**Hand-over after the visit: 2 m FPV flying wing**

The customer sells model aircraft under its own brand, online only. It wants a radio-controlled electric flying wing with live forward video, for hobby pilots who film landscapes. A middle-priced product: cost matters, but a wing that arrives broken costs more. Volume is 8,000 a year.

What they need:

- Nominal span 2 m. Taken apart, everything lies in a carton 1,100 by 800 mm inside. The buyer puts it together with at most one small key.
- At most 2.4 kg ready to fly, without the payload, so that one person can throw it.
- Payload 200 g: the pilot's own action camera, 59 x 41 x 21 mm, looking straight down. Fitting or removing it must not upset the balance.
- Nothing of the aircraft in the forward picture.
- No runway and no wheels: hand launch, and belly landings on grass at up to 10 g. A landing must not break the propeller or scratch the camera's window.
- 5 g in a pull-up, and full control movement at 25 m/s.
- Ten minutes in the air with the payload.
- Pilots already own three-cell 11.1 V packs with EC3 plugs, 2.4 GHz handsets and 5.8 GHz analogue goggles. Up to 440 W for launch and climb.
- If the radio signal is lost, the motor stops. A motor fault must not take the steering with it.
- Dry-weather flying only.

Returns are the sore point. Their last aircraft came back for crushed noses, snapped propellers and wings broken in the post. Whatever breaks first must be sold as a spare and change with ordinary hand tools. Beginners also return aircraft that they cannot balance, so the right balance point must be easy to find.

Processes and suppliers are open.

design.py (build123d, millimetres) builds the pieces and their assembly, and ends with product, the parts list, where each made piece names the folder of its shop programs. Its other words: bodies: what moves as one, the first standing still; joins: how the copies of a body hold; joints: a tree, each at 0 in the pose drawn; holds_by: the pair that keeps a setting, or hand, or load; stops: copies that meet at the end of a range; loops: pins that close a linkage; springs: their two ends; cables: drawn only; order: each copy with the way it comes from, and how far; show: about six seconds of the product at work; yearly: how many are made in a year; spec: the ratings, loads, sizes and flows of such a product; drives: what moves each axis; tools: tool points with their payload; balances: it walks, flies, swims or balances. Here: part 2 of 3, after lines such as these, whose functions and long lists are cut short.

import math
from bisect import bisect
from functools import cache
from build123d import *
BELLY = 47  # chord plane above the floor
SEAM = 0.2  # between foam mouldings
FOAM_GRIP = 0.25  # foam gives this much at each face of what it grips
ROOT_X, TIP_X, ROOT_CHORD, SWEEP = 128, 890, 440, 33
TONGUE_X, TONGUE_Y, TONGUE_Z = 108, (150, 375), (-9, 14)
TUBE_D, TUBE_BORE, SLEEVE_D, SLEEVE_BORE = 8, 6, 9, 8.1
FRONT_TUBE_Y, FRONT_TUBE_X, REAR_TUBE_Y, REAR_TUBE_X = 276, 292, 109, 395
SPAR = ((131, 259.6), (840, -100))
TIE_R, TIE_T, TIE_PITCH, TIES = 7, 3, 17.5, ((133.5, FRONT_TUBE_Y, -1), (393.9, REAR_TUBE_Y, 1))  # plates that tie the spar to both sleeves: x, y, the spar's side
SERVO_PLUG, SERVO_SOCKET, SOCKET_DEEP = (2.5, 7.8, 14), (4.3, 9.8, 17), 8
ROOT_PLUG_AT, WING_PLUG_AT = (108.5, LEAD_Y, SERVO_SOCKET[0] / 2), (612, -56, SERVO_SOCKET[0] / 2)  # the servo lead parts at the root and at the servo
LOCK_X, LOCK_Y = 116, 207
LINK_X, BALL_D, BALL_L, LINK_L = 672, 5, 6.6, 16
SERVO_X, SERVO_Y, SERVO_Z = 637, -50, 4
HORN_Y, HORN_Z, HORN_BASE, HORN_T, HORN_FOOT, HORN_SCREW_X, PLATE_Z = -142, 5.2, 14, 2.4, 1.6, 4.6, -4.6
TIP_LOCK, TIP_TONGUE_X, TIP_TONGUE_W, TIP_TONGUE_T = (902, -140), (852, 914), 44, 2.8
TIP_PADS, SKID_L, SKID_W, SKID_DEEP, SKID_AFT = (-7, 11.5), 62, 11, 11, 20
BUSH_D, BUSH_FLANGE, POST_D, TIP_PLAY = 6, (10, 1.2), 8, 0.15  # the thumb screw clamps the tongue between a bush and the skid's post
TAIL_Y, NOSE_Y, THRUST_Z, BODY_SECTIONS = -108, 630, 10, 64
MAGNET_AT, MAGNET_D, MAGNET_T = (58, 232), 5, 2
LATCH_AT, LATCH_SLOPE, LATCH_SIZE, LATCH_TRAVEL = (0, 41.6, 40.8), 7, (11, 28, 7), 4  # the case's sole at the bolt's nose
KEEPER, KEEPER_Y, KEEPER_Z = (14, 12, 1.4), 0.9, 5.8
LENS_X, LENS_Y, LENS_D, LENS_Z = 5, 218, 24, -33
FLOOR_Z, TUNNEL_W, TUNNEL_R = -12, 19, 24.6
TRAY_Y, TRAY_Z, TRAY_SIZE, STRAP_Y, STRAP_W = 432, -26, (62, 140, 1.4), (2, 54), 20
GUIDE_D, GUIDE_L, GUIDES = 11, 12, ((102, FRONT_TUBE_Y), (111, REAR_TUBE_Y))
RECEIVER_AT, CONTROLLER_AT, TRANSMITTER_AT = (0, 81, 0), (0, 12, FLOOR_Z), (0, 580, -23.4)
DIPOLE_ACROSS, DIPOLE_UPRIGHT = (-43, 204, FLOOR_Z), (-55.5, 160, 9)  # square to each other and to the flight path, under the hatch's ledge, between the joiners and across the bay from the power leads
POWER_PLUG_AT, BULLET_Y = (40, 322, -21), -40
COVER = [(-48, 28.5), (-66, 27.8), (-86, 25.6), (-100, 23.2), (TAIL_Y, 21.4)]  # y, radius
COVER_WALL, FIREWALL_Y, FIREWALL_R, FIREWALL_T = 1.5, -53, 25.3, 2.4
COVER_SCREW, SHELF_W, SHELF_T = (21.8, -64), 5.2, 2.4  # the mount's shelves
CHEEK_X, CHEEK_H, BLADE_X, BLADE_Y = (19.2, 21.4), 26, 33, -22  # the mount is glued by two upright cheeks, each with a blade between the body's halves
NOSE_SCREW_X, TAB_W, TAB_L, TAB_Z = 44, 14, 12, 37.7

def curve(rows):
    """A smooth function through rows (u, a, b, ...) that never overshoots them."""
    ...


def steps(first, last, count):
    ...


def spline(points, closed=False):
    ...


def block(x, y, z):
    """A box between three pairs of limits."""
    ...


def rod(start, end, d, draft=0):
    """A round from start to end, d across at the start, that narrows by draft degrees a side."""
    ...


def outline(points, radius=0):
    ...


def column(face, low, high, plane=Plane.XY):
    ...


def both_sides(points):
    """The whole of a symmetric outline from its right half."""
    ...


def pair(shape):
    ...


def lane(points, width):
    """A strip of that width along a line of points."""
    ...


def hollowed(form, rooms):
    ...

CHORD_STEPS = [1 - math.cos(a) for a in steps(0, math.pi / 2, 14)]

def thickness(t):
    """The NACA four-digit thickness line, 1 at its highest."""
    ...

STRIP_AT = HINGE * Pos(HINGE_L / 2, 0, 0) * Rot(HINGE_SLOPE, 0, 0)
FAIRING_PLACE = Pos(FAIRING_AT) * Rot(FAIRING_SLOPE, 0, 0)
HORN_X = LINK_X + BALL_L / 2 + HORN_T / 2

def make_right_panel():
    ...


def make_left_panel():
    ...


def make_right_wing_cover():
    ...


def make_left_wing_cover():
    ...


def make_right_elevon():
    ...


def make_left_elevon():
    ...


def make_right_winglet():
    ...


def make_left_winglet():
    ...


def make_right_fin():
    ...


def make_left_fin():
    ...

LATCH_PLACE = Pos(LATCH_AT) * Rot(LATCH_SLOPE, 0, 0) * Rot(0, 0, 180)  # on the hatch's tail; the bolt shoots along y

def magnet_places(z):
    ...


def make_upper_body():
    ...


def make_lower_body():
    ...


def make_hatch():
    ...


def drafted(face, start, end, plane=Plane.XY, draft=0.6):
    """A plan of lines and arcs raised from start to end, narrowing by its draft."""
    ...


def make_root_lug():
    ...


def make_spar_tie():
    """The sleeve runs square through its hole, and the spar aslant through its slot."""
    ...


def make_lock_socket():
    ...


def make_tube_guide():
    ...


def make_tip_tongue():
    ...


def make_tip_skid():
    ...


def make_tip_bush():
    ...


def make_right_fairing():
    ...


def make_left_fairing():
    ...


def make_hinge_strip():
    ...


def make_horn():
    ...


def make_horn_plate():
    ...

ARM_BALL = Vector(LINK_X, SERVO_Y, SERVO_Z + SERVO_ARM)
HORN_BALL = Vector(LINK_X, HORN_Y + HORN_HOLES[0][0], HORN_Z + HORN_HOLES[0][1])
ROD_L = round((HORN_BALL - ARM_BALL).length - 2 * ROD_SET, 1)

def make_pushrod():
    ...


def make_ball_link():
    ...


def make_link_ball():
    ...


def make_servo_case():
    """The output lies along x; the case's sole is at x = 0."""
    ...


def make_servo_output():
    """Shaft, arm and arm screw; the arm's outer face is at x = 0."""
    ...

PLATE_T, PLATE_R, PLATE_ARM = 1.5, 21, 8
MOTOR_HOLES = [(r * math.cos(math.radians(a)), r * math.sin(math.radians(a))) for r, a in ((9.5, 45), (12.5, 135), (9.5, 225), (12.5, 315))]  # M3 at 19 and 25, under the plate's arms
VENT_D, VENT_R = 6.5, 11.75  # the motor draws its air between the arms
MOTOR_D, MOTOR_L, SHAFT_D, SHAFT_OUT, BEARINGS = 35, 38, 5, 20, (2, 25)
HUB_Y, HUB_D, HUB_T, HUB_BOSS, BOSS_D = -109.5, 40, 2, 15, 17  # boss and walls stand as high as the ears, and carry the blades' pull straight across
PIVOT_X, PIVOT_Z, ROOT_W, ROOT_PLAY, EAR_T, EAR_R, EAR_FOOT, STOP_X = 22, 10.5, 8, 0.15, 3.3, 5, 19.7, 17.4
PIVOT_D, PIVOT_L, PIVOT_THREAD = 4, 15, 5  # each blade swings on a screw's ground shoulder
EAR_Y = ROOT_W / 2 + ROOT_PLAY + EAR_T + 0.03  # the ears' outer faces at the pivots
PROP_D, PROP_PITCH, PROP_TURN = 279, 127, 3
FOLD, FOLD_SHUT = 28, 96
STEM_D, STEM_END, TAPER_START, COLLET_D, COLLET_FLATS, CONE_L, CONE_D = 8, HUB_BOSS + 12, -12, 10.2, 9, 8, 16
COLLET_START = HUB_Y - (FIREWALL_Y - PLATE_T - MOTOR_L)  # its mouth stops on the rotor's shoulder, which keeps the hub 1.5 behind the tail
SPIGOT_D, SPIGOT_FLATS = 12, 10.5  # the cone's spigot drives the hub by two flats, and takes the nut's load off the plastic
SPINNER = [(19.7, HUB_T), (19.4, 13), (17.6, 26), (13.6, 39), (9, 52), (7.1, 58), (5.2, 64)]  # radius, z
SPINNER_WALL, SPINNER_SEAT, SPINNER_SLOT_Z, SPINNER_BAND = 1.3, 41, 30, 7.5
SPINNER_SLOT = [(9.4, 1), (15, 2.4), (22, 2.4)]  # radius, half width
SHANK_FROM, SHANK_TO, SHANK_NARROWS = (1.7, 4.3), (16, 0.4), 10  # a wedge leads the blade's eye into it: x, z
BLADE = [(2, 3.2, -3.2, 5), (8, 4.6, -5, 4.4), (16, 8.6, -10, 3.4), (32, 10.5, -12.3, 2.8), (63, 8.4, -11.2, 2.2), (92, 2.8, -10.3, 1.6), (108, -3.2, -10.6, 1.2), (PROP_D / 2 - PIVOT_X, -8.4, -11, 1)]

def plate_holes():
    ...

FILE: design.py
def make_motor_mount():
    reach = FIREWALL_Y - BLADE_Y
    with BuildSketch() as window:  # for the motor's air and its screw heads
        Circle(16)
        with Locations((0, -18.5)):
            Rectangle(32, 10, mode=Mode.SUBTRACT)
    with BuildPart() as mount:
        with BuildSketch():
            Circle(FIREWALL_R)
            add(window.sketch, mode=Mode.SUBTRACT)
            with Locations((0, FIREWALL_R + 2.5), (0, -FIREWALL_R + 1.5)):
                RectangleRounded(17, 15, 2, mode=Mode.SUBTRACT)  # cooling air above, motor leads below
            for side in (1, -1):
                add(outline([(side * x, y - THRUST_Z) for x, y in ((20, -1.1), (BLADE_X, -1.1), (BLADE_X, 1.1), (20, 6.5))]))
        extrude(amount=-FIREWALL_T)
        for x, y in plate_holes():
            add(rod((x, y, 0), (x, y, -9), 6.4, 0.6))
            add(rod((x, y, -9.5), (x, y, 0.5), 2.5, 0.55), mode=Mode.SUBTRACT)
        for side in (1, -1):
            shelf = [(side * COVER_SCREW[0] + x * SHELF_W / 2, y - THRUST_Z) for x, y in ((-1, -0.1), (1, -0.1), (1, SHELF_T + 0.1), (-1, SHELF_T + 0.1))]
            add(drafted(outline(shelf), 0, FIREWALL_Y - COVER_SCREW[1] + 3, draft=0.55))
            (inner, outer), half = CHEEK_X, CHEEK_H / 2
            tee = [(inner, -half), (outer, -half), (outer, -THRUST_Z - 1.1), (BLADE_X, -THRUST_Z - 1.1), (BLADE_X, 1.1 - THRUST_Z), (outer, 1.1 - THRUST_Z), (outer, half), (inner, half)]
            add(drafted(outline([(side * x, y) for x, y in tee]), -FIREWALL_T, reach, draft=0.55))
        add(shelf_pins(), mode=Mode.SUBTRACT)
    return mount.part


def shelf_pins():
    x, z = COVER_SCREW[0], FIREWALL_Y - COVER_SCREW[1]
    return pair(rod((x, -THRUST_Z - 0.5, z), (x, 60, z), 2.3))


def cross_plate_outline():
    """Corners x, y and their radius."""
    half = PLATE_ARM / 2
    arm = [(PLATE_R + half, -half, half - 0.2), (PLATE_R + half, half, half - 0.2), (half, half, 6)]
    turned = lambda x, y, r, a: (round(x * math.cos(a) - y * math.sin(a), 2), round(x * math.sin(a) + y * math.cos(a), 2), r)
    return [turned(*corner, math.radians(45 + 90 * k)) for k in range(4) for corner in arm]


def make_cross_plate():
    with BuildPart() as plate:
        with BuildSketch():
            with BuildLine():
                corners = cross_plate_outline()
                FilletPolyline([c[:2] for c in corners], radius=[c[2] for c in corners], close=True)
            make_face()
            Circle(4.5, mode=Mode.SUBTRACT)
            with Locations(*MOTOR_HOLES, *plate_holes()):
                Circle(1.6, mode=Mode.SUBTRACT)
        extrude(amount=PLATE_T)
    return plate.part


def make_motor_stator():
    with BuildPart() as stator:
        with BuildSketch(Plane.XZ):  # base and bearing tube
            Polygon((0, 0), (16, 0), (MOTOR_D / 2, 3), (MOTOR_D / 2, 6), (7, 6), (7, 30), (0, 30), align=None)
        revolve(axis=Axis.Z)
        with BuildSketch(Plane.XY.offset(10.5)):  # twelve teeth
            Circle(8.5)
            with PolarLocations(11, 12):
                Rectangle(6, 2.2)
            with PolarLocations(13.5, 12):
                Rectangle(1, 5.6)
        extrude(amount=18)
        with BuildSketch(Plane.XY.offset(8)):  # and their coils
            with PolarLocations(11, 12):
                Rectangle(3.8, 4.4)
        extrude(amount=23)
        add([rod((0, 0, 0), (0, 0, 30), 8), rod((0, 0, 0), (0, 0, BEARINGS[0] + 5), 11), rod((0, 0, BEARINGS[1]), (0, 0, 30), 11)], mode=Mode.SUBTRACT)
        add([rod((x, y, 0), (x, y, 5.5), 3) for x, y in MOTOR_HOLES], mode=Mode.SUBTRACT)
        with Locations((0, 0, 3)), PolarLocations(VENT_R, 4):
            Cylinder(VENT_D / 2, 6, mode=Mode.SUBTRACT)
    return stator.part


def make_motor_rotor():
    with BuildPart() as rotor:
        with BuildSketch(Plane.XZ):  # shaft and bell
            r = MOTOR_D / 2
            Polygon((0, 0.3), (3.3, 0.3), (3.3, BEARINGS[0]), (SHAFT_D / 2, BEARINGS[0]), (SHAFT_D / 2, 30), (3.3, 30), (5, 34), (r - 1.3, 34), (r - 1.3, 6.6), (r, 6.6), (r, 34), (14, 36.5), (5.5, 36.5), (5.5, MOTOR_L),
                    (SHAFT_D / 2, MOTOR_L), (SHAFT_D / 2, MOTOR_L + SHAFT_OUT - 0.4), (SHAFT_D / 2 - 0.4, MOTOR_L + SHAFT_OUT), (0, MOTOR_L + SHAFT_OUT), align=None)
        revolve(axis=Axis.Z)
        with BuildSketch(Plane.XY.offset(10.5)):  # fourteen magnets
            with PolarLocations(15.5, 14):
                Rectangle(1.8, 5.4)
        extrude(amount=18)
        with Locations((0, 0, 35)), PolarLocations(10.5, 6):
            Cylinder(3.2, 6, mode=Mode.SUBTRACT)
    return rotor.part


def cover_shape(wall):
    """The motor cover's outside, or its room; z runs up from the shaft."""
    with BuildPart() as shape:
        with BuildSketch():
            with BuildLine():
                side = Spline([(r - wall, y + way * wall) for (y, r), way in zip(COVER, (1, 0, 0, 0, -1))])
                Polyline(side @ 1, (0, (side @ 1).Y), (0, (side @ 0).Y), side @ 0)
            make_face()
        revolve(axis=Axis.Y, revolution_arc=-180)
    return shape.part


def cover_bosses(top):
    """Hidden posts that stand on the mount's shelves, for screws from below."""
    return [rod((side * COVER_SCREW[0], COVER_SCREW[1], SHELF_T - THRUST_Z), (side * COVER_SCREW[0], COVER_SCREW[1], top), 4.4, -0.55) for side in (1, -1)]


@cache
def motor_cover_form():
    with BuildPart() as cover:
        add([cover_shape(0), *cover_bosses(1)])
    return cover.part


def motor_cover_rooms():
    with BuildPart() as room:
        add(cover_shape(COVER_WALL))
        add(cover_bosses(20), mode=Mode.SUBTRACT)
    return [room.part, *pair(rod((*COVER_SCREW, -THRUST_Z), (*COVER_SCREW, 0.5), 1.9, 0.55))]


def make_motor_cover():
    return hollowed(motor_cover_form(), motor_cover_rooms())


def collet_radius(z):
    return COLLET_D / 2 - (z - TAPER_START) / 10  # taper 1 in 5


SLIT_W, SLIT_L, COLLET_BORE, STEM_THREAD, STEM_TAP = 0.8, SHAFT_OUT + 1, SHAFT_OUT + 1.5, 12, 9
COLLET_FIT = SHAFT_D + 0.02  # it slides on by hand, and is slit past the shaft's end


def make_collet():
    with BuildPart() as collet:
        with BuildSketch(Plane.XZ):
            neck = TAPER_START + (COLLET_D - STEM_D) * 5
            Polygon((0, COLLET_START), (COLLET_D / 2, COLLET_START), (COLLET_D / 2, TAPER_START), (STEM_D / 2, neck), (STEM_D / 2, STEM_END - 0.8), (STEM_D / 2 - 0.8, STEM_END), (0, STEM_END), align=None)
        revolve(axis=Axis.Z)
        add([rod((0, 0, COLLET_START), (0, 0, COLLET_START + COLLET_BORE), COLLET_FIT), rod((0, 0, STEM_END), (0, 0, STEM_END - STEM_TAP), 3)], mode=Mode.SUBTRACT)
        add([rod((0, 0, STEM_END), (0, 0, STEM_END - STEM_TAP - 2.5), 2.5), rod((0, 0, COLLET_START), (0, 0, COLLET_START + COLLET_BORE + 1), 4.8)], mode=Mode.SUBTRACT)
        add(block((-6, 6), (-SLIT_W / 2, SLIT_W / 2), (COLLET_START, COLLET_START + SLIT_L)), mode=Mode.SUBTRACT)
        add([block((-6, 6), (side * COLLET_FLATS / 2, side * 6), (COLLET_START, TAPER_START)) for side in (1, -1)], mode=Mode.SUBTRACT)  # a spanner holds it while the nut is tightened
    return collet.part


def make_collet_cone():
    bore = STEM_D / 2 + 0.1
    with BuildPart() as cone:
        with BuildSketch(Plane.XZ):
            Polygon((collet_radius(-CONE_L), -CONE_L), (CONE_D / 2 - 1.5, -CONE_L), (CONE_D / 2, 1.5 - CONE_L), (CONE_D / 2, 0), (SPIGOT_D / 2, 0),
                    (SPIGOT_D / 2, HUB_BOSS - 0.4), (SPIGOT_D / 2 - 0.4, HUB_BOSS), (bore, HUB_BOSS), (bore, TAPER_START + (COLLET_D / 2 - bore) * 10), align=None)
        revolve(axis=Axis.Z)
        add([block((-8, 8), (side * SPIGOT_FLATS / 2, side * 8), (0, HUB_BOSS)) for side in (1, -1)], mode=Mode.SUBTRACT)
    return cone.part


def ear_walls():
    """The two walls between which the blades swing, before their ends are rounded."""
    inner, reach = ROOT_W / 2 + ROOT_PLAY, PIVOT_X + EAR_R + 0.15
    return [drafted(outline([(-reach, side * inner), (reach, side * inner), (reach, side * (inner + EAR_T + 0.1)), (-reach, side * (inner + EAR_T + 0.1))]), 0, PIVOT_Z + EAR_R + 0.5, draft=0.55) for side in (1, -1)]


def pivot_pins():
    return [rod((x, -EAR_Y - 0.2, PIVOT_Z), (x, 60, PIVOT_Z), PIVOT_D + 0.1) for x in (-PIVOT_X, PIVOT_X)]


def make_hub():
    with BuildSketch() as ears:
        with Locations((PIVOT_X, PIVOT_Z), (-PIVOT_X, PIVOT_Z)):
            Circle(EAR_R)
        add(outline(both_sides([(EAR_FOOT, 0), (EAR_FOOT, 3), (PIVOT_X, PIVOT_Z - EAR_R + 0.3), (PIVOT_X, PIVOT_Z + EAR_R - 0.1), (17, PIVOT_Z + EAR_R - 0.1), (10, HUB_BOSS)])))
    with BuildSketch() as seat:
        Circle(SPIGOT_D / 2 + 0.05)
        Rectangle(2 * SPIGOT_D, SPIGOT_FLATS + 0.1, mode=Mode.INTERSECT)
    with BuildPart() as hub:
        add(ear_walls())
        add(column(ears.face(), -10, 10, Plane.XZ), mode=Mode.INTERSECT)
        with BuildSketch():
            Circle(HUB_D / 2)
            with Locations([(x, y) for x in (-5, 5) for y in (-12.5, 12.5)]):
                Circle(3, mode=Mode.SUBTRACT)  # cooling air
        extrude(amount=HUB_T)
        with BuildSketch(Plane.XY.offset(HUB_T)):  # pilot for the spinner
            Circle(SPINNER[0][0] - SPINNER_WALL - 0.2)
            Circle(SPINNER[0][0] - SPINNER_WALL - 1.4, mode=Mode.SUBTRACT)
            Rectangle(HUB_D, 12, mode=Mode.SUBTRACT)
        extrude(amount=1.5)
        add(rod((0, 0, 0), (0, 0, HUB_BOSS), BOSS_D, 0.6))
        add([block((side * 15, side * STOP_X), (-5, 5), (1, 5)) for side in (1, -1)])  # the open blades stop here
        add([drafted(seat.face(), 0, HUB_BOSS + 1, draft=-0.55), *pivot_pins()], mode=Mode.SUBTRACT)
    return hub.part


def spinner_shape(wall):
    with BuildPart() as shape:
        with BuildSketch(Plane.XZ):
            with BuildLine():
                side = Spline([(r - wall * 1.05, z) for r, z in SPINNER[:-1] + ([] if wall else SPINNER[-1:])])
                Polyline(side @ 1, (0, (side @ 1).Y), (0, HUB_T), side @ 0)
            make_face()
        revolve(axis=Axis.Z)
    return shape.part


@cache
def spinner_form():
    with BuildPart() as spinner:
        add([spinner_shape(0), rod((0, 0, HUB_T), (0, 0, SPINNER_BAND), HUB_D, 0.6)])
        add(rod((0, 0, SPINNER_SEAT), (0, 0, SPINNER[-1][1] + 1), 6.2, -0.6), mode=Mode.SUBTRACT)
        with BuildSketch(Plane.XY.offset(SPINNER_SLOT_Z)):  # cooling slots, drop-shaped
            with PolarLocations(0, 6, 30):
                add(outline([(r, -half) for r, half in SPINNER_SLOT] + SPINNER_SLOT[::-1], 0.8))
        extrude(amount=30, taper=-0.6, mode=Mode.SUBTRACT)
        with PolarLocations(0, 6, 30):
            add(rod((SPINNER_SLOT[1][0] - 0.6, 0, SPINNER_SLOT_Z + 0.3), (20, 0, SPINNER_SLOT_Z + 0.3), 2 * SPINNER_SLOT[1][1] - 0.1), mode=Mode.SUBTRACT)
    return spinner.part


@cache
def spinner_rooms():
    with BuildPart() as room:
        add(spinner_shape(SPINNER_WALL))
        add([rod((0, 0, 60), (0, 0, SPINNER_SEAT - 1.6), 9.3, 0.6), rod((0, 0, SPINNER_SEAT), (0, 0, STEM_END), 6.6, 0.6)], mode=Mode.SUBTRACT)  # the screw's well, on a post that stands on the stem
    half = EAR_Y + 0.3
    notches = [column(outline(both_sides([(half + 0.2, HUB_T), (half, PIVOT_Z + EAR_R + 0.4), (5.2, PIVOT_Z + EAR_R + 0.4), (5, 20)])), side * 10, side * 24, Plane.YZ) for side in (1, -1)]
    return [room.part, *notches, rod((0, 0, STEM_END - 1), (0, 0, SPINNER_SEAT), 3.6, 0.55)]


def make_spinner():
    return hollowed(spinner_form(), spinner_rooms())


blade_row = curve(BLADE)


def blade_chord(x, y):
    """Height of the blade's chord line, which follows the pitch from the shank outward."""
    return y * PROP_PITCH / (2 * math.pi * (PIVOT_X + x)) * min(max((x - 4) / 14, 0), 1) ** 0.8


def blade_pin():
    return rod((0, -4.2, 0), (0, 60, 0), PIVOT_D + 0.2)


@cache
def make_blade():
    """The pivot lies along y; the leading edge is toward -y."""
    sections = []
    for x in (BLADE[0][0] + (BLADE[-1][0] - BLADE[0][0]) * s**1.4 for s in steps(0, 1, 11)):
        front, rear, thick = blade_row(x)
        spots = [(-front + t * (front - rear), thickness(t) * (thick - 0.9) / 2 + 0.45 * t**0.25) for t in CHORD_STEPS]
        back, face = ([(x, y, blade_chord(x, y) + side * h) for y, h in spots] for side in (-1, 1))
        sections.append(Wire([spline(back[:0:-1] + face), Edge.make_line(face[-1], back[-1])]))
    with BuildPart() as root:
        with BuildSketch(Plane.XZ):
            Circle(EAR_R - 0.3)
            Polygon((STOP_X - PIVOT_X - 0.03, 0), (STOP_X - PIVOT_X + 0.04, -6.8), (-2.6, -6.8), (1, -4), align=None)  # the toe that stops it open
            Polygon(SHANK_FROM, (SHANK_FROM[0], -SHANK_FROM[1]), SHANK_TO, align=None)
        extrude(amount=5, both=True)
        widths = ((-8, ROOT_W), (SHANK_NARROWS, ROOT_W), (SHANK_TO[0] + 1, ROOT_W / 2))
        flanks = [Wire.make_polygon([(x, y, z) for y, z in both_sides([(w / 2 - 0.08, -8), (w / 2, 0), (w / 2 - 0.08, 8)])]) for x, w in widths]
        add(Solid.make_loft(flanks, ruled=True), mode=Mode.INTERSECT)
    with BuildPart() as blade:
        add([root.part, Solid.make_loft(sections)])
        add(blade_pin(), mode=Mode.SUBTRACT)
    return blade.part


# ---- Nose: z runs forward from the body's front face ----

NOSE = [(0, 51, 39), (15, 48.5, 34.5), (30, 43, 30), (44, 33, 25)]  # z, half width, half height
FRAME_T, NOSE_WALL = 2, 1.5
INSERT_TIP, CAMERA_Z, CAMERA_W, LENS_BARREL = 57, 26, 19, 14
WEIGHT, WEIGHT_X, WEIGHT_STACK = (28, 26, 2), 15, 3  # with the light camera they bring the wing onto its marks; a heavier camera or pack takes their place
DUCT, DUCT_Y = (16, 6.6), 15.7  # ram air for the video transmitter and the battery, over and under the camera
NOSE_SLIT, NOSE_SLIT_AT, NOSE_RIB_R, NOSE_RIBS = (2, 6), (12.5, 33), 38, (35, 145, 215, 325)
VIDEO_PLUG, VIDEO_PLUG_IN, VIDEO_PORTS = (7, 4, 6), 3, (-8, 7)


def nose_shape(inset, past=0):
    rows = [(z + past * ((k == len(NOSE) - 1) - (k == 0)), a - inset * (1 + 0.1 * k), b - inset * 1.06) for k, (z, a, b) in enumerate(NOSE)]
    return Solid.make_loft([Wire([Edge.make_ellipse(a, b, Plane.XY.offset(z), start_angle=90, end_angle=450)]) for z, a, b in rows])


def screw_flutes(grow, floor):
    """The two flutes in the nose's sides, in which its screws stand."""
    with BuildSketch() as plan:
        with Locations((NOSE_SCREW_X + 10, 0), (-NOSE_SCREW_X - 10, 0)):
            SlotOverall(25.4 + 2 * grow, 5.4 + 2 * grow)
    return [drafted(face, floor, 50, draft=-0.6) for face in plan.faces()]


def make_nose_frame():
    with BuildPart() as frame:
        with BuildSketch():
            Ellipse(*NOSE[0][1:])
            RectangleRounded(24, 44, 5, mode=Mode.SUBTRACT)
            with Locations((0, TAB_Z + 2)):
                Rectangle(TAB_W + 0.4, NOSE_WALL + 4.4, mode=Mode.SUBTRACT)
        extrude(amount=FRAME_T)
        for x in (-NOSE_SCREW_X, NOSE_SCREW_X):
            add(rod((x, 0, 0), (x, 0, -8.5), 6.2, 0.6))
            add([rod((x, 0, FRAME_T), (x, 0, FRAME_T - 4.5), 3.02, 0.55), rod((x, 0, -9), (x, 0, 0), 2.45, 0.55)], mode=Mode.SUBTRACT)  # for an M2 insert
    return frame.part


def tab_window():
    return block((-2.5, 2.5), (TAB_Z - 1.5, TAB_Z + 40), (-9, -4))


@cache
def camera_nose_form():
    with BuildPart() as nose:
        add(nose_shape(0))
        add(drafted(outline([(x * TAB_W / 2, TAB_Z + y * NOSE_WALL / 2) for x, y in ((-1, -1), (1, -1), (1, 1), (-1, 1))]), 0, -TAB_L))
        add([*screw_flutes(0, FRAME_T), tab_window()], mode=Mode.SUBTRACT)
        with BuildSketch(Plane.XY.offset(4)):  # a slit at each side of the tab
            with Locations(NOSE_SLIT_AT, (-NOSE_SLIT_AT[0], NOSE_SLIT_AT[1])):
                Rectangle(*NOSE_SLIT)
        extrude(amount=40, taper=-0.6, mode=Mode.SUBTRACT)
        add([rod((x, 0, -1), (x, 0, 3), 2.3) for x in (-NOSE_SCREW_X, NOSE_SCREW_X)], mode=Mode.SUBTRACT)
    return nose.part


@cache
def camera_nose_room():
    with BuildPart() as room:
        add(nose_shape(NOSE_WALL, 0.3))
        add(screw_flutes(NOSE_WALL, -1), mode=Mode.SUBTRACT)
        add(drafted(outline(both_sides([(TAB_W / 2 + 0.2, TAB_Z - NOSE_WALL / 2 - 0.1), (TAB_W / 2 + 0.2, 45)])), -1, 20, draft=-0.6), mode=Mode.SUBTRACT)  # the tab's root
        add([Rot(0, 0, turn) * drafted(lane([(NOSE_RIB_R, 0), (52, 0)], 0.95), -1, 30, draft=-0.55) for turn in NOSE_RIBS], mode=Mode.SUBTRACT)
    return room.part


def make_camera_nose():
    return hollowed(camera_nose_form(), [camera_nose_room()])


@cache
def insert_form():
    inset = NOSE_WALL + SEAM
    rows = [(z, a - inset * (1 + 0.1 * k), b - inset * 1.06) for k, (z, a, b) in enumerate(NOSE)]
    dome = [rows[-1], (51, 24, 19), (INSERT_TIP, 14, 12.5)]
    ellipses = lambda rows: [Wire([Edge.make_ellipse(a, b, Plane.XY.offset(z), start_angle=90, end_angle=450)]) for z, a, b in rows]
    with BuildPart() as insert:
        add([Solid.make_loft(ellipses(rows)), Solid.make_loft(ellipses(dome))])
        add([block((-9, 9), (TAB_Z - 1.5, 50), (-1, 20)), *pair(block((NOSE_SCREW_X - 5.2, 60), (-5.2, 5.2), (-1, 42)))], mode=Mode.SUBTRACT)
        add([Rot(0, 0, turn) * block((NOSE_RIB_R - 0.8, 60), (-1.5, 1.5), (-1, 42)) for turn in NOSE_RIBS], mode=Mode.SUBTRACT)
        with BuildSketch():
            with Locations((0, DUCT_Y), (0, -DUCT_Y)):
                SlotOverall(*DUCT)
        extrude(amount=INSERT_TIP + 1, mode=Mode.SUBTRACT)
        add([block((-DUCT[0] / 2, DUCT[0] / 2), (side * DUCT_Y, side * 30), (NOSE[-1][0] + 0.5, INSERT_TIP + 1)) for side in (1, -1)], mode=Mode.SUBTRACT)  # the ducts' mouths
        add(rod((0, 0, 50), (0, 0, INSERT_TIP + 1), LENS_BARREL + 0.4, -25), mode=Mode.SUBTRACT)
    return insert.part


def insert_rooms():
    pocket = block((WEIGHT_X, WEIGHT_X + WEIGHT_STACK * WEIGHT[2] + 0.1), (-WEIGHT[0] / 2 - 0.1, WEIGHT[0] / 2 + 0.1), (-1, WEIGHT[1] + 0.1))
    return [*pair(pocket), block(*[(FOAM_GRIP - CAMERA_W / 2, CAMERA_W / 2 - FOAM_GRIP)] * 2, (-1, CAMERA_Z + 18)), rod((0, 0, 30), (0, 0, 50), LENS_BARREL + 0.4)]


def make_nose_insert():
    return hollowed(insert_form(), insert_rooms())


def make_weight():
    with BuildPart() as weight:
        with BuildSketch():
            RectangleRounded(*WEIGHT[:2], 3)
        extrude(amount=WEIGHT[2])
    return weight.part


def make_video_plug():
    with BuildPart() as plug:
        Box(*VIDEO_PLUG, align=(Align.CENTER, Align.CENTER, Align.MIN))
        chamfer(plug.edges().filter_by(Axis.Z).group_by(Axis.Y)[0], 0.8)
    return plug.part


def video_port():
    """The socket's sides grip the plug."""
    width, thick, length = VIDEO_PLUG
    return block((0.02 - width / 2, width / 2 - 0.02), (-thick / 2, thick / 2), (0, length))


CAMERA_PORT = Pos(0, 0, VIDEO_PLUG_IN) * Rot(180, 0, 0)
TRANSMITTER_PORTS = [Plane((11 - VIDEO_PLUG_IN, y, 4), x_dir=(0, 1, 0), z_dir=(1, 0, 0)).location for y in VIDEO_PORTS]  # supply, camera


def make_camera():
    with BuildPart() as camera:
        with BuildSketch():
            RectangleRounded(CAMERA_W, CAMERA_W, 2)
        extrude(amount=18)
        add([rod((0, 0, 18), (0, 0, 25), 12), rod((0, 0, 25), (0, 0, 31), LENS_BARREL)])
        add([rod((0, 0, 30), (0, 0, 31), 8, -55), CAMERA_PORT * video_port()], mode=Mode.SUBTRACT)
    return camera.part


# ---- Equipment bay ----

BATTERY, BATTERY_Y, PAD_Y, PAD_T, STRAP_T = (44, 132, 22), 56, 18, 1.2, 1
RECEIVER, RECEIVER_WALL, RECEIVER_BOARD, RECEIVER_SPLIT, RECEIVER_SCREWS = (30, 46, 14), 1.2, (27, 43, 1.2), 7.2, ((-10, -18), (10, 4))
HEADER_Y, HEADER_WAYS, PIN_PITCH, ANTENNA_PORTS, LAMP_AT = 15.5, 7, 2.54, ((-9.3, -5.9), (-9.3, -0.2)), (9, -17)
CONTROLLER_BOARD, CONTROLLER_MIDDLE, CONTROLLER_Z, FET_AT = (36, 75, 1.6), 3.5, 2, [(x, y) for y in (-6, -16) for x in (-10, 0, 10)]


def make_tray():
    width, length, thick = TRAY_SIZE
    with BuildPart() as tray:
        with BuildSketch():
            RectangleRounded(width, length, 5)
            with Locations([(side * (BATTERY[0] / 2 + STRAP_T), y) for side in (1, -1) for y in STRAP_Y]):
                RectangleRounded(4, STRAP_W + 1.5, 1, mode=Mode.SUBTRACT)
            with Locations((0, -59), (0, -43)):
                SlotOverall(42, 11, mode=Mode.SUBTRACT)
            with Locations((-20, 28), (20, 28)):
                SlotOverall(22, 8, rotation=90, mode=Mode.SUBTRACT)
        extrude(amount=thick)
    return tray.part


def make_hook_pad():
    with BuildPart() as pad:
        with BuildSketch():
            RectangleRounded(25, 100, 2)
        extrude(amount=PAD_T)
    return pad.part


def make_battery():
    with BuildPart() as battery:
        Box(*BATTERY, align=(Align.CENTER, Align.CENTER, Align.MIN))
        fillet(battery.edges().filter_by(Axis.Y), 2)
    return battery.part


def make_strap():
    high = TRAY_SIZE[2] + PAD_T + BATTERY[2]
    with BuildPart() as strap:
        with BuildSketch(Plane.XZ):
            with Locations((0, high / 2)):
                RectangleRounded(BATTERY[0] + 2 * STRAP_T, high + 2 * STRAP_T, 1.8)
                RectangleRounded(BATTERY[0], high, 0.8, mode=Mode.SUBTRACT)
        extrude(amount=STRAP_W / 2, both=True)
    return strap.part


def make_lens_cover():
    r = LENS_D / 2
    with BuildPart() as cover:
        with BuildSketch(Plane.XZ):
            Polygon((0, -1.5), (r - 2.3, -1.5), (r - 2, -1.2), (r + 1.5, -1.2), (r + 1.5, 0), (r + 0.32, 0), (r + 0.28, 3.2), (r - 0.1, 4), (r - 1, 4), (r - 1.1, 0), (0, 0), align=None)
        revolve(axis=Axis.Z)
    return cover.part


LATCH_WALL, BOLT_W, BOLT_REAR, KNOB_Y, KNOB_L, SPRING_D, SPRING_WIRE = 1.2, 6, -15, -8, 6, 4, 0.35


def latch_rooms():
    width, length, high = LATCH_SIZE
    inside = outline([(x * (width / 2 - LATCH_WALL), y) for x, y in ((-1, -LATCH_WALL), (1, -LATCH_WALL), (1, LATCH_WALL - length), (-1, LATCH_WALL - length))])
    return [drafted(inside, -0.1, high - LATCH_WALL), column(outline(both_sides([(BOLT_W / 2 + 0.3, -0.1), (BOLT_W / 2 + 0.22, high - LATCH_WALL - 0.05)])), -1, 2, Plane.XZ),
            block((-BOLT_W / 2 - 0.2, BOLT_W / 2 + 0.2), (KNOB_Y - KNOB_L / 2 - LATCH_TRAVEL, KNOB_Y + KNOB_L / 2), (high - 2, high))]


def make_latch_case():
    width, length, high = LATCH_SIZE
    with BuildPart() as case:
        with BuildSketch():
            with Locations((0, -length / 2)):
                RectangleRounded(width, length, 1.2)
        extrude(amount=high, taper=0.6)
        add(latch_rooms(), mode=Mode.SUBTRACT)
    return case.part


def make_latch_bolt():
    top, nose, ramp = KEEPER_Z - 0.2, LATCH_TRAVEL - 0.6, 2.8  # the ramp, at 45 degrees, lets the hatch click shut
    front, rear = KNOB_Y + KNOB_L / 2, KNOB_Y - KNOB_L / 2
    with BuildPart() as bolt:
        with BuildSketch(Plane.YZ):
            Polygon((BOLT_REAR, 0.05), (-0.5, 0.05), (-0.5, top - 0.6 - ramp), (nose - ramp, top - 0.6 - ramp), (nose, top - 0.6), (nose, top),
                    (front, top), (front, top + 5), (rear, top + 4), (rear, top), (BOLT_REAR, top), align=None)
        extrude(amount=BOLT_W / 2, both=True)
        add(rod((0, BOLT_REAR, top / 2), (0, BOLT_REAR - 3, top / 2), SPRING_D - 1))
        add(bolt_cores(), mode=Mode.SUBTRACT)
    return bolt.part


def make_latch_keeper():
    width, length, thick = KEEPER
    with BuildPart() as keeper:
        with BuildSketch():
            RectangleRounded(width, length, 1.5)
        extrude(amount=thick)
    return keeper.part


def bolt_cores():
    """Pockets in the bolt's sides, and in the knob's, by which the hatch is lifted."""
    knob = (KNOB_Y - KNOB_L / 2 + 1.3, KNOB_Y + KNOB_L / 2 - 1.3), (KEEPER_Z, KEEPER_Z + 2.6)
    return [block((side * 0.8, side * BOLT_W), *pocket) for side in (1, -1) for pocket in (((BOLT_REAR + 1.4, -2), (1.3, 4.3)), knob)]


SPRING_L = LATCH_SIZE[1] - LATCH_WALL + BOLT_REAR - 0.05


def make_latch_spring():
    with BuildPart() as spring:
        with BuildSketch():
            Circle(SPRING_D / 2)
            Circle(SPRING_D / 2 - SPRING_WIRE, mode=Mode.SUBTRACT)
        extrude(amount=SPRING_L)
    return spring.part


def receiver_plan(inset):
    with BuildSketch() as plan:
        RectangleRounded(RECEIVER[0] - 2 * inset, RECEIVER[1] - 2 * inset, 3 - inset)
    return plan.face()


def receiver_base_room():
    shelf = RECEIVER_SPLIT - RECEIVER_BOARD[2]
    with BuildPart() as room:
        add(drafted(receiver_plan(RECEIVER_WALL), RECEIVER_SPLIT, RECEIVER_WALL))
        add([rod((x, y, 0), (x, y, shelf), 4.6, 0.6) for x, y in RECEIVER_SCREWS], mode=Mode.SUBTRACT)
        add([drafted(outline([(-15, y - 0.6), (15, y - 0.6), (15, y + 0.6), (-15, y + 0.6)]), 0, shelf) for y in (-11, HEADER_Y - 5.5)], mode=Mode.SUBTRACT)
    return [room.part] + [rod((x, y, 0), (x, y, shelf), 1.7) for x, y in RECEIVER_SCREWS]


def make_receiver_base():
    return hollowed(drafted(receiver_plan(0), RECEIVER_SPLIT, 0), receiver_base_room())

def receiver_lid_room():
    with BuildPart() as room:
        add(drafted(receiver_plan(RECEIVER_WALL), RECEIVER_SPLIT, RECEIVER[2] - RECEIVER_WALL))
        add([rod((x, y, RECEIVER[2]), (x, y, RECEIVER_SPLIT), 4.5, 0.6) for x, y in RECEIVER_SCREWS], mode=Mode.SUBTRACT)
    half = HEADER_WAYS * PIN_PITCH / 2 + 0.3
    notches = [block((-16, -12), (y - 1, y + 1), (RECEIVER_SPLIT, RECEIVER_SPLIT + 2.4)) for _, y in ANTENNA_PORTS]
    return [room.part, block((-half, half), (HEADER_Y - 4.3, HEADER_Y + 4.3), (11, RECEIVER[2])), *notches] + [
        rod((x, y, RECEIVER_SPLIT), (x, y, RECEIVER[2]), 2.3) for x, y in (*RECEIVER_SCREWS, LAMP_AT)]


def make_receiver_lid():
    return hollowed(drafted(receiver_plan(0), RECEIVER_SPLIT, RECEIVER[2]), receiver_lid_room())


def header_pins():
    return [((k - (HEADER_WAYS - 1) / 2) * PIN_PITCH, HEADER_Y + row * PIN_PITCH) for k in range(HEADER_WAYS) for row in (-1, 0, 1)]


def make_receiver_board():
    with BuildPart() as board:
        with BuildSketch():
            RectangleRounded(*RECEIVER_BOARD[:2], 2)
            with Locations(*RECEIVER_SCREWS):
                Circle(1.2, mode=Mode.SUBTRACT)
        extrude(amount=RECEIVER_BOARD[2])
    return board.part


def make_header():  # its solder tails are left off
    with BuildPart() as header:
        with Locations((0, HEADER_Y)):
            Box(HEADER_WAYS * PIN_PITCH, 3 * PIN_PITCH, 2.5, align=(Align.CENTER, Align.CENTER, Align.MIN))
        add([rod((x, y, 2.5), (x, y, 8.5), 0.8) for x, y in header_pins()])
    return header.part


def make_servo_plug():
    with BuildPart() as plug:
        Box(*SERVO_PLUG, align=(Align.CENTER, Align.CENTER, Align.MIN))
        chamfer(plug.edges().filter_by(Axis.Z).group_by(Axis.X)[0], 0.6)  # its key
        add([rod((0, row * PIN_PITCH, 0), (0, row * PIN_PITCH, 7), 0.8) for row in (-1, 0, 1)], mode=Mode.SUBTRACT)
    return plug.part


def make_servo_socket():
    """Three pins in a keyed shroud; the plug stops on z = 0."""
    plug = make_servo_plug()
    with BuildPart() as socket:
        with Locations((0, 0, SOCKET_DEEP)):
            Box(*SERVO_SOCKET, align=(Align.CENTER, Align.CENTER, Align.MAX))
        add(plug, mode=Mode.SUBTRACT)
    return socket.part


def make_dipole():
    with BuildPart() as dipole:
        with BuildSketch():
            RectangleRounded(7, 32, 1)
        extrude(amount=0.6)
    return dipole.part


def make_controller_board():
    with BuildPart() as board:
        with BuildSketch():
            with Locations((0, CONTROLLER_MIDDLE)):
                RectangleRounded(*CONTROLLER_BOARD[:2], 2)
            with Locations(*PHASE_PADS, *BATTERY_PADS):
                Circle(1.4, mode=Mode.SUBTRACT)  # for leads of 2.5 mm2
        extrude(amount=CONTROLLER_BOARD[2])
    return board.part


def make_transistor():
    with BuildPart() as transistor:
        Box(5, 6, 1, align=(Align.CENTER, Align.CENTER, Align.MIN))
    return transistor.part


SPREADER, SPREADER_Y, THERMAL_T, SLEEVE_T = (30, 18, 2), -11, 1, 0.4
PIN_D, PIN_L, POWER_PLUG_PITCH, PLUG_L = 3.5, 6.5, 8, 9
BULLET_D, BULLET_L, BULLET_X = 5, 8, (-5.4, 0, 5.4)  # single, so that they pass the firewall's notch when the motor is changed
PHASE_PADS, BATTERY_PADS, THROTTLE_PAD, VIDEO_PAD = [(x, -29.5) for x in (-9, 0, 9)], [(13.9, 37.5), (7.4, 37.5)], (-9, 38), (0.8, 38)
SPREADER_TOP = 1 + THERMAL_T + SPREADER[2]
SHRUNK = [(-34.5, 15, 7.5), (-27, 15, 7.5), (-21, 15, SPREADER_TOP), (-1, 15, SPREADER_TOP), (14, 16, 5), (20, 17.4, 12.4), (43, 17.4, 12.4)]  # the sleeve: y, half width of its top, height over the board


def make_thermal_pad():
    with BuildPart() as pad:
        Box(28, 17, THERMAL_T, align=(Align.CENTER, Align.CENTER, Align.MIN))
    return pad.part


def make_heat_spreader():
    with BuildPart() as spreader:
        with BuildSketch():
            RectangleRounded(*SPREADER[:2], 2)
        extrude(amount=SPREADER[2])
    return spreader.part


def make_shrink_sleeve():
    """Shrunk from end to end over the board, its solder joints and capacitors, a pad of tape under it, and the heat spreader."""
    half, face = CONTROLLER_BOARD[0] / 2, CONTROLLER_Z + CONTROLLER_BOARD[2]
    ring = lambda t, y, top, high: Wire.make_polygon([(x, y, z) for x, z in both_sides([(half + t, SLEEVE_T - t), (half + t, face + t / 8), (top + t, face + high + t)])])
    with BuildPart() as sleeve:
        add(Solid.make_loft([ring(SLEEVE_T, *row) for row in SHRUNK], ruled=True))
        add(Solid.make_loft([ring(0, *row) for row in SHRUNK], ruled=True), mode=Mode.SUBTRACT)
    return sleeve.part


def make_tape_pad():
    with BuildPart() as pad:
        Box(30, 54, CONTROLLER_Z - SLEEVE_T, align=(Align.CENTER, Align.CENTER, Align.MIN))
    return pad.part


def power_connector(male):
    """A housing of two 3.5 mm bullets; it mates along y at y = 0."""
    # the shroud that keys it is left off
    with BuildPart() as plug:
        with BuildSketch(Plane.XZ):
            with Locations((0, 4)):
                RectangleRounded(POWER_PLUG_PITCH + 8, 8, 2)
        extrude(amount=PLUG_L if male else -PLUG_L)
        add(pair(rod((POWER_PLUG_PITCH / 2, 0, 4), (POWER_PLUG_PITCH / 2, PIN_L, 4), PIN_D)), mode=Mode.ADD if male else Mode.SUBTRACT)
    return plug.part


def make_power_plug():
    return power_connector(True)


def make_power_socket():
    return power_connector(False)


def bullet(male):
    """One 3.5 mm bullet in its sleeve; it mates along y at y = 0."""
    with BuildPart() as plug:
        with BuildSketch(Plane.XZ):
            Circle(BULLET_D / 2)
        extrude(amount=BULLET_L if male else -BULLET_L)
        add(rod((0, 0, 0), (0, PIN_L, 0), PIN_D), mode=Mode.ADD if male else Mode.SUBTRACT)
    return plug.part


def make_motor_plug():
    return bullet(True)


def make_motor_socket():
    return bullet(False)


def make_transmitter():
    with BuildPart() as transmitter:
        with BuildSketch():
            RectangleRounded(22, 30, 2)
        extrude(amount=8)
        add([rod((5, 15, 5), (5, 21, 5), 6), rod((5, 18, 5), (5, 18, 42), 4), rod((5, 18, 42), (5, 18, 57), 17)])  # its stub antenna
        with Locations((0, 0, 10)), GridLocations(3.6, 0, 6, 1):  # its heat sink
            Box(1, 28, 4)
        add([place * video_port() for place in TRANSMITTER_PORTS], mode=Mode.SUBTRACT)
    return transmitter.part


# ---- Standard parts ----

def tube(d, bore, length):
    with BuildPart() as part:
        with BuildSketch():
            Circle(d / 2)
            Circle(bore / 2, mode=Mode.SUBTRACT)
        extrude(amount=length)
    return part.part


def screw(d, length, head_d, head_h, socket=0, point=0):
    """A socket screw, or one with a cross recess; the head bears on z = 0."""
    tip = point or 0.12 * d
    with BuildPart() as part:
        with BuildSketch(Plane.XZ):
            crown = [(head_d / 2, head_h * 0.9), (head_d * 0.46, head_h)] if socket and head_h >= d else [(head_d / 2, head_h * 0.4), (head_d * 0.42, head_h * 0.8), (head_d * 0.28, head_h)]
            Polygon((0, -length), (d * (0.1 if point else 0.38), -length), (d / 2, tip - length), (d / 2, 0), (head_d / 2, 0), *crown, (0, head_h), align=None)
        revolve(axis=Axis.Z)
        with BuildSketch(Plane.XY.offset(head_h)):
            if socket:
                RegularPolygon(socket / 2, 6, major_radius=False)
            else:
                Rectangle(head_d * 0.5, d * 0.22)
                Rectangle(d * 0.22, head_d * 0.5)
        extrude(amount=-0.55 * head_h, mode=Mode.SUBTRACT)
    return part.part


def nut(d, flats, high, collar=0):
    with BuildPart() as part:
        with BuildSketch():
            RegularPolygon(flats / 2, 6, major_radius=False)
        extrude(amount=high)
        if collar:
            add(rod((0, 0, high), (0, 0, high + collar), flats * 0.95, 12))
        Cylinder(d / 2, 20, mode=Mode.SUBTRACT)
    return part.part


def make_shoulder_screw():
    with BuildPart() as pivot:
        add([rod((0, 0, 0), (0, 0, 3), 6), rod((0, 0, 0), (0, 0, -PIVOT_L), PIVOT_D), rod((0, 0, -PIVOT_L), (0, 0, -PIVOT_L - PIVOT_THREAD), 3)])
        chamfer([pivot.edges().sort_by(Axis.Z)[k] for k in (0, -1)], 0.3)
        with BuildSketch(Plane.XY.offset(3)):
            RegularPolygon(1.25, 6, major_radius=False)
        extrude(amount=-1.8, mode=Mode.SUBTRACT)
    return pivot.part


THUMB_L = 16


def make_thumb_screw():
    with BuildPart() as thumb:
        add([rod((0, 0, -THUMB_L), (0, 0, 0), 3), rod((0, 0, 0), (0, 0, 2.5), 8)])
        add(column(outline([(-6, 2.5), (6, 2.5), (5, 7.5), (-5, 7.5)]), -1.2, 1.2, Plane.YZ))
    return thumb.part


# ---- Places ----

UP = Pos(0, 0, BELLY)
ALONG_X, FLIP, ABOUT = Rot(0, 90, 0), Rot(180, 0, 0), Rot(0, 0, 180)


def on_shaft(y):
    return UP * Pos(0, y, THRUST_Z) * Rot(90, 0, 0)


def sides(place, turn=Location()):
    """A place on the right wing, and its twin on the left."""
    (x, y, z), (a, b, c) = place.position, place.orientation
    return [UP * place, UP * Location((-x, y, z), (a, -b, -c)) * turn]


def aimed(start, toward):
    return Plane(start, x_dir=(1, 0, 0), z_dir=Vector(toward) - Vector(start)).location


FIREWALL, MOTOR, PROP = on_shaft(FIREWALL_Y), on_shaft(FIREWALL_Y - PLATE_T), on_shaft(HUB_Y) * Rot(0, 0, PROP_TURN)
PIVOTS = [PROP * Rot(0, 0, turn) * Pos(PIVOT_X, 0, PIVOT_Z) for turn in (0, 180)]
FRAME = UP * Plane((0, NOSE_Y, 0), x_dir=(-1, 0, 0), z_dir=(0, 1, 0)).location
CAMERA_NOSE = FRAME * Pos(0, 0, FRAME_T)
TRAY, LATCH, RECEIVER_PLACE, CONTROLLER = UP * Pos(0, TRAY_Y, TRAY_Z), UP * LATCH_PLACE, UP * Pos(RECEIVER_AT), UP * Pos(CONTROLLER_AT)
HEADER, CONTROLLER_TOP = RECEIVER_PLACE * Pos(0, 0, RECEIVER_SPLIT), CONTROLLER * Pos(0, 0, CONTROLLER_Z + CONTROLLER_BOARD[2])
PLUG_X = (2 * PIN_PITCH, -2 * PIN_PITCH, 0)  # right servo, left servo, throttle
BULLET_Z = FLOOR_Z + BULLET_D / 2
ROD_WAY = (HORN_BALL - ARM_BALL).normalized()
SPAR_WAY = Vector(SPAR[1]) - Vector(SPAR[0])
LEAD_JOINTS = [place for point in (ROOT_PLUG_AT, WING_PLUG_AT) for place in sides(Pos(point) * ALONG_X)]
VIDEO_JOINTS = [*(UP * Pos(TRANSMITTER_AT) * port for port in TRANSMITTER_PORTS), CAMERA_NOSE * Pos(0, 0, CAMERA_Z) * CAMERA_PORT]

if __name__ == "__main__":
    magnet = rod((0, 0, 0), (0, 0, MAGNET_T), MAGNET_D)
    insert_m3, insert_m2 = hollowed(rod((0, 0, -4), (0, 0, 0), 4), [rod((0, 0, -4), (0, 0, 0), 3)]), hollowed(rod((0, 0, -4), (0, 0, 0), 3), [rod((0, 0, -4), (0, 0, 0), 2)])
    tapping_13, link_bolt, link_nut = screw(2.2, 13, 4.2, 1.8, point=1.8), screw(2, 12, 3.8, 2, socket=1.5), nut(2, 4, 1.6, 0.6)
    ball, link, weight, guide, plug, transistor = make_link_ball(), make_ball_link(), make_weight(), make_tube_guide(), make_servo_plug(), make_transistor()
    assembly = Compound(children=[
        UP * make_lower_body(),  # Lower body-1
        UP * make_upper_body(),  # Upper body-1
        UP * make_hatch(),  # Hatch-1
        *[UP * Pos(spot) * magnet for z in (-MAGNET_T, 0.05) for spot in magnet_places(z)],  # Magnet
        LATCH * make_latch_case(),  # Latch case-1
        LATCH * make_latch_bolt(),  # Latch bolt-1
        LATCH * Pos(0, BOLT_REAR, 2.8) * Rot(90, 0, 0) * make_latch_spring(),  # Latch spring-1
        LATCH * Pos(0, KEEPER_Y + KEEPER[1] / 2, KEEPER_Z) * make_latch_keeper(),  # Latch keeper-1
        UP * Pos(LENS_X, LENS_Y, LENS_Z) * make_lens_cover(),  # Lens cover-1
        *[place * guide for x, y in GUIDES for place in sides(Pos(x, y, 0) * Rot(0, -90, 0))],  # Tube guide
        UP * Pos(-FRONT_TUBE_X, FRONT_TUBE_Y, 0) * ALONG_X * tube(TUBE_D, TUBE_BORE, 2 * FRONT_TUBE_X),  # Front joiner-1
        UP * Pos(-REAR_TUBE_X, REAR_TUBE_Y, 0) * ALONG_X * tube(TUBE_D, TUBE_BORE, 2 * REAR_TUBE_X),  # Rear joiner-1
        *[place * make_lock_socket() for place in sides(Pos(LOCK_X, LOCK_Y, TONGUE_Z[0] - SEAM))],  # Lock socket
        *[place * screw(3, 8, 5.7, 1.65, socket=2) for place in sides(Pos(LOCK_X, LOCK_Y, TONGUE_Z[0] - SEAM - 1.4) * FLIP)],  # Lock screw
        UP * make_right_fin(),  # Right fin-1
        UP * make_left_fin(),  # Left fin-1
        # wings
        UP * make_right_panel(),  # Right panel-1
        UP * make_left_panel(),  # Left panel-1
        UP * make_right_wing_cover(),  # Right wing cover-1
        UP * make_left_wing_cover(),  # Left wing cover-1
        *[place * tube(TUBE_D, TUBE_BORE, SPAR_WAY.length - 0.4) for place in sides(Plane(Vector(SPAR[0]) + SPAR_WAY.normalized() * 0.2, x_dir=(0, 0, 1), z_dir=SPAR_WAY).location)],  # Spar
        *[place * tube(SLEEVE_D, SLEEVE_BORE, FRONT_TUBE_X - TONGUE_X) for place in sides(Pos(TONGUE_X, FRONT_TUBE_Y, 0) * ALONG_X)],  # Front sleeve
        *[place * tube(SLEEVE_D, SLEEVE_BORE, REAR_TUBE_X - ROOT_X - 1) for place in sides(Pos(ROOT_X + 1, REAR_TUBE_Y, 0) * ALONG_X)],  # Rear sleeve
        *[place * make_spar_tie() for x, y, side in TIES for place in sides(Plane((x, y, 0), x_dir=(0, 0, -side), z_dir=(1, 0, 0)).location)],  # Spar tie
        *[place * make_root_lug() for place in sides(Pos(LOCK_X, LOCK_Y, 0), ABOUT)],  # Root lug
        *[place * insert_m3 for place in sides(Pos(LOCK_X, LOCK_Y, TONGUE_Z[0] - SEAM) * FLIP) + sides(Pos(*TIP_LOCK, -TIP_PLAY))],  # Insert M3
        *[place * make_tip_tongue() for place in sides(Pos(*TIP_LOCK, 0), ABOUT)],  # Tip tongue
        UP * make_right_winglet(),  # Right winglet-1
        UP * make_left_winglet(),  # Left winglet-1
        *[place * make_tip_skid() for place in sides(Pos(*TIP_LOCK, TIP_PADS[0]))],  # Tip skid
        *[place * make_tip_bush() for place in sides(Pos(*TIP_LOCK, TIP_PADS[1]))],  # Tip bush
        *[place * make_thumb_screw() for place in sides(Pos(*TIP_LOCK, TIP_PADS[1]))],  # Thumb screw
        # elevons
        UP * make_right_elevon(),  # Right elevon-1
        UP * make_left_elevon(),  # Left elevon-1
        *[place * make_hinge_strip() for place in sides(STRIP_AT)],  # Hinge strip
        *[place * make_horn() for place in sides(Pos(HORN_X, HORN_Y, HORN_Z))],  # Horn
        *[place * make_horn_plate() for place in sides(Pos(HORN_X, HORN_Y, PLATE_Z))],  # Horn plate
        *[place * tapping_13 for x in (-HORN_SCREW_X, HORN_SCREW_X) for place in sides(Pos(HORN_X + x, HORN_Y, HORN_Z + HORN_FOOT))],  # Horn screw
        *[place * make_servo_case() for place in sides(Pos(SERVO_X, SERVO_Y, SERVO_Z), Rot(0, 180, 0))],  # Servo case
        *[place * make_servo_output() for place in sides(Pos(LINK_X - BALL_L / 2, SERVO_Y, SERVO_Z), ABOUT)],  # Servo output
        *[place * make_pushrod() for place in sides(aimed((ARM_BALL + HORN_BALL - ROD_WAY * ROD_L) / 2, HORN_BALL))],  # Pushrod
        *[place * link for place in sides(aimed(ARM_BALL, HORN_BALL)) + sides(aimed(HORN_BALL, ARM_BALL))],  # Ball link
        *[place * ball for spot in (ARM_BALL, HORN_BALL) for place in sides(Pos(spot) * ALONG_X)],  # Link ball
        *[place * link_bolt for spot, way in ((ARM_BALL, 1), (HORN_BALL, -1)) for place in sides(Pos(spot) * Rot(0, 90 * way, 0) * Pos(0, 0, BALL_L / 2))],  # Link bolt
        *[place * link_nut for spot, way, wall in ((ARM_BALL, -1, 2), (HORN_BALL, 1, HORN_T)) for place in sides(Pos(spot) * Rot(0, 90 * way, 0) * Pos(0, 0, BALL_L / 2 + wall))],  # Link nut
        sides(FAIRING_PLACE)[0] * make_right_fairing(),  # Right fairing-1
        sides(FAIRING_PLACE)[1] * make_left_fairing(),  # Left fairing-1
        # motor and propeller
        FIREWALL * make_motor_mount(),  # Motor mount-1
        FIREWALL * make_cross_plate(),  # Cross plate-1
        *[MOTOR * Pos(x, y, 0) * screw(2.9, 9.5, 5.5, 2.4, point=2.3) for x, y in plate_holes()],  # Plate screw
        *[FIREWALL * Pos(x, y, 0) * FLIP * screw(3, 6, 5.6, 2.4) for x, y in MOTOR_HOLES],  # Motor screw
        MOTOR * make_motor_stator(),  # Motor stator-1
        *[MOTOR * Pos(0, 0, z) * tube(11, SHAFT_D, 5) for z in BEARINGS],  # Motor bearing
        MOTOR * make_motor_rotor(),  # Motor rotor-1
        UP * Pos(0, 0, THRUST_Z) * make_motor_cover(),  # Motor cover-1
        *[place * screw(2.2, 9.5, 4.2, 1.8, point=1.8) for place in sides(Pos(*COVER_SCREW, 0) * FLIP)],  # Cover screw
        PROP * make_collet(),  # Collet-1
        PROP * make_collet_cone(),  # Collet cone-1
        PROP * make_hub(),  # Hub-1
        PROP * Pos(0, 0, HUB_BOSS) * tube(16, 8.4, 1.6),  # Hub washer-1
        PROP * Pos(0, 0, HUB_BOSS + 1.6) * nut(STEM_D, 13, 6.8),  # Hub nut-1
        *[pivot * Rot(0, -FOLD, 0) * make_blade() for pivot in PIVOTS],  # Blade
        *[pivot * Pos(0, -EAR_Y, 0) * Rot(90, 0, 0) * make_shoulder_screw() for pivot in PIVOTS],  # Blade screw
        *[pivot * Pos(0, PIVOT_L - EAR_Y, 0) * Rot(-90, 0, 0) * Rot(0, 0, 90) * nut(3, 5.5, 2.4, 1.6) for pivot in PIVOTS],  # Blade nut
        PROP * make_spinner(),  # Spinner-1
        PROP * Pos(0, 0, SPINNER_SEAT) * screw(3, 20, 5.5, 3, socket=2.5),  # Spinner screw-1
        # nose
        FRAME * make_nose_frame(),  # Nose frame-1
        *[CAMERA_NOSE * Pos(x, 0, 0) * insert_m2 for x in (-NOSE_SCREW_X, NOSE_SCREW_X)],  # Insert M2
        CAMERA_NOSE * make_camera_nose(),  # Camera nose-1
        *[CAMERA_NOSE * Pos(x, 0, FRAME_T) * screw(2, 10, 3.8, 2, socket=1.5) for x in (-NOSE_SCREW_X, NOSE_SCREW_X)],  # Nose screw
        CAMERA_NOSE * make_nose_insert(),  # Nose insert-1
        *[CAMERA_NOSE * Rot(0, 0, turn) * Pos(WEIGHT_X + 0.05 + k * WEIGHT[2], 0, WEIGHT[1] / 2 + 0.05) * Plane.YZ.location * weight for turn in (0, 180) for k in range(WEIGHT_STACK)],  # Weight
        CAMERA_NOSE * Pos(0, 0, CAMERA_Z) * make_camera(),  # Camera-1
        UP * Pos(TRANSMITTER_AT) * make_transmitter(),  # Video transmitter-1
        *[place * make_video_plug() for place in VIDEO_JOINTS],  # Video plug
        # equipment bay
        TRAY * make_tray(),  # Battery tray-1
        TRAY * Pos(0, PAD_Y, TRAY_SIZE[2]) * make_hook_pad(),  # Hook pad-1
        TRAY * Pos(0, BATTERY_Y, TRAY_SIZE[2] + PAD_T) * make_battery(),  # Battery-1
        *[TRAY * Pos(0, y, 0) * make_strap() for y in STRAP_Y],  # Strap
        UP * Pos(POWER_PLUG_AT) * make_power_plug(),  # Power plug-1
        UP * Pos(POWER_PLUG_AT) * make_power_socket(),  # Power socket-1
        *[UP * Pos(x, BULLET_Y, BULLET_Z) * make_motor_plug() for x in BULLET_X],  # Motor plug
        *[UP * Pos(x, BULLET_Y, BULLET_Z) * make_motor_socket() for x in BULLET_X],  # Motor socket
        CONTROLLER * Pos(0, 0, CONTROLLER_Z) * make_controller_board(),  # Controller board-1
        *[CONTROLLER_TOP * Pos(x, y, 0) * transistor for x, y in FET_AT],  # Transistor
        CONTROLLER_TOP * Pos(0, SPREADER_Y, 1) * make_thermal_pad(),  # Thermal pad-1
        CONTROLLER_TOP * Pos(0, SPREADER_Y, 1 + THERMAL_T) * make_heat_spreader(),  # Heat spreader-1
        CONTROLLER * Pos(0, CONTROLLER_MIDDLE, SLEEVE_T) * make_tape_pad(),  # Tape pad-1
        CONTROLLER * make_shrink_sleeve(),  # Shrink sleeve-1
        RECEIVER_PLACE * make_receiver_base(),  # Receiver base-1
        HEADER * Pos(0, 0, -RECEIVER_BOARD[2]) * make_receiver_board(),  # Receiver board-1
        HEADER * make_header(),  # Servo header-1
        RECEIVER_PLACE * make_receiver_lid(),  # Receiver lid-1
        *[RECEIVER_PLACE * Pos(x, y, RECEIVER[2]) * tapping_13 for x, y in RECEIVER_SCREWS],  # Receiver screw
        *[UP * place * make_dipole() for place in (Pos(DIPOLE_ACROSS) * Rot(0, 0, 90), Plane(DIPOLE_UPRIGHT, x_dir=(0, 1, 0), z_dir=(1, 0, 0)).location)],  # Antenna
        *[place * plug for place in [*(HEADER * Pos(x, HEADER_Y, 2.5) for x in PLUG_X), *LEAD_JOINTS]],  # Servo plug
        *[place * make_servo_socket() for place in LEAD_JOINTS],  # Servo socket
    ])


# ---- The product ----

HANDS = (("Right", 1, 1), ("Left", 2, -1))  # name, number of its copies, sign of x
X, Y, Z = Vector(1, 0, 0), Vector(0, 1, 0), Vector(0, 0, 1)


def spot(point, sign=1):
    """A point of the right side in the product's frame, or its twin on the left."""
    x, y, z = Vector(point)
    return [round(sign * x, 2), round(y, 2), round(z + BELLY, 2)]


def way(vector, sign=1):
    x, y, z = Vector(vector).normalized()
    return [round(sign * x, 5), round(y, 5), round(z, 5)]


def at(place, *point):
    return [round(v, 2) for v in (place * Pos(*point)).position]


def copies(name, *numbers):
    return [f"{name}-{n}" for n in numbers]


def put(names, source=None, travel=60, **more):
    step = {"put": [names] if isinstance(names, str) else names, **more}
    return {**step, "from": way(source), "travel": travel} if source is not None else step


def made(folder, material, finish, **more):
    return {"folder": folder, "material": material, "finish": finish, **more}


def unit(name, finish, material, grams, **more):
    return {"bought": name, "finish": finish, "material": material, "grams": grams, **more}


def thread(male, d, pitch, start, end):
    return {"male": male, "d": d, "pitch": pitch, "from": list(start), "to": list(end)}


def lead(d, finish, *points):
    """A cable in the airframe through points, each with its heading."""
    return {"d": d, "finish": finish, "through": [["airframe", spot(point), way(heading)] for point, heading in points]}
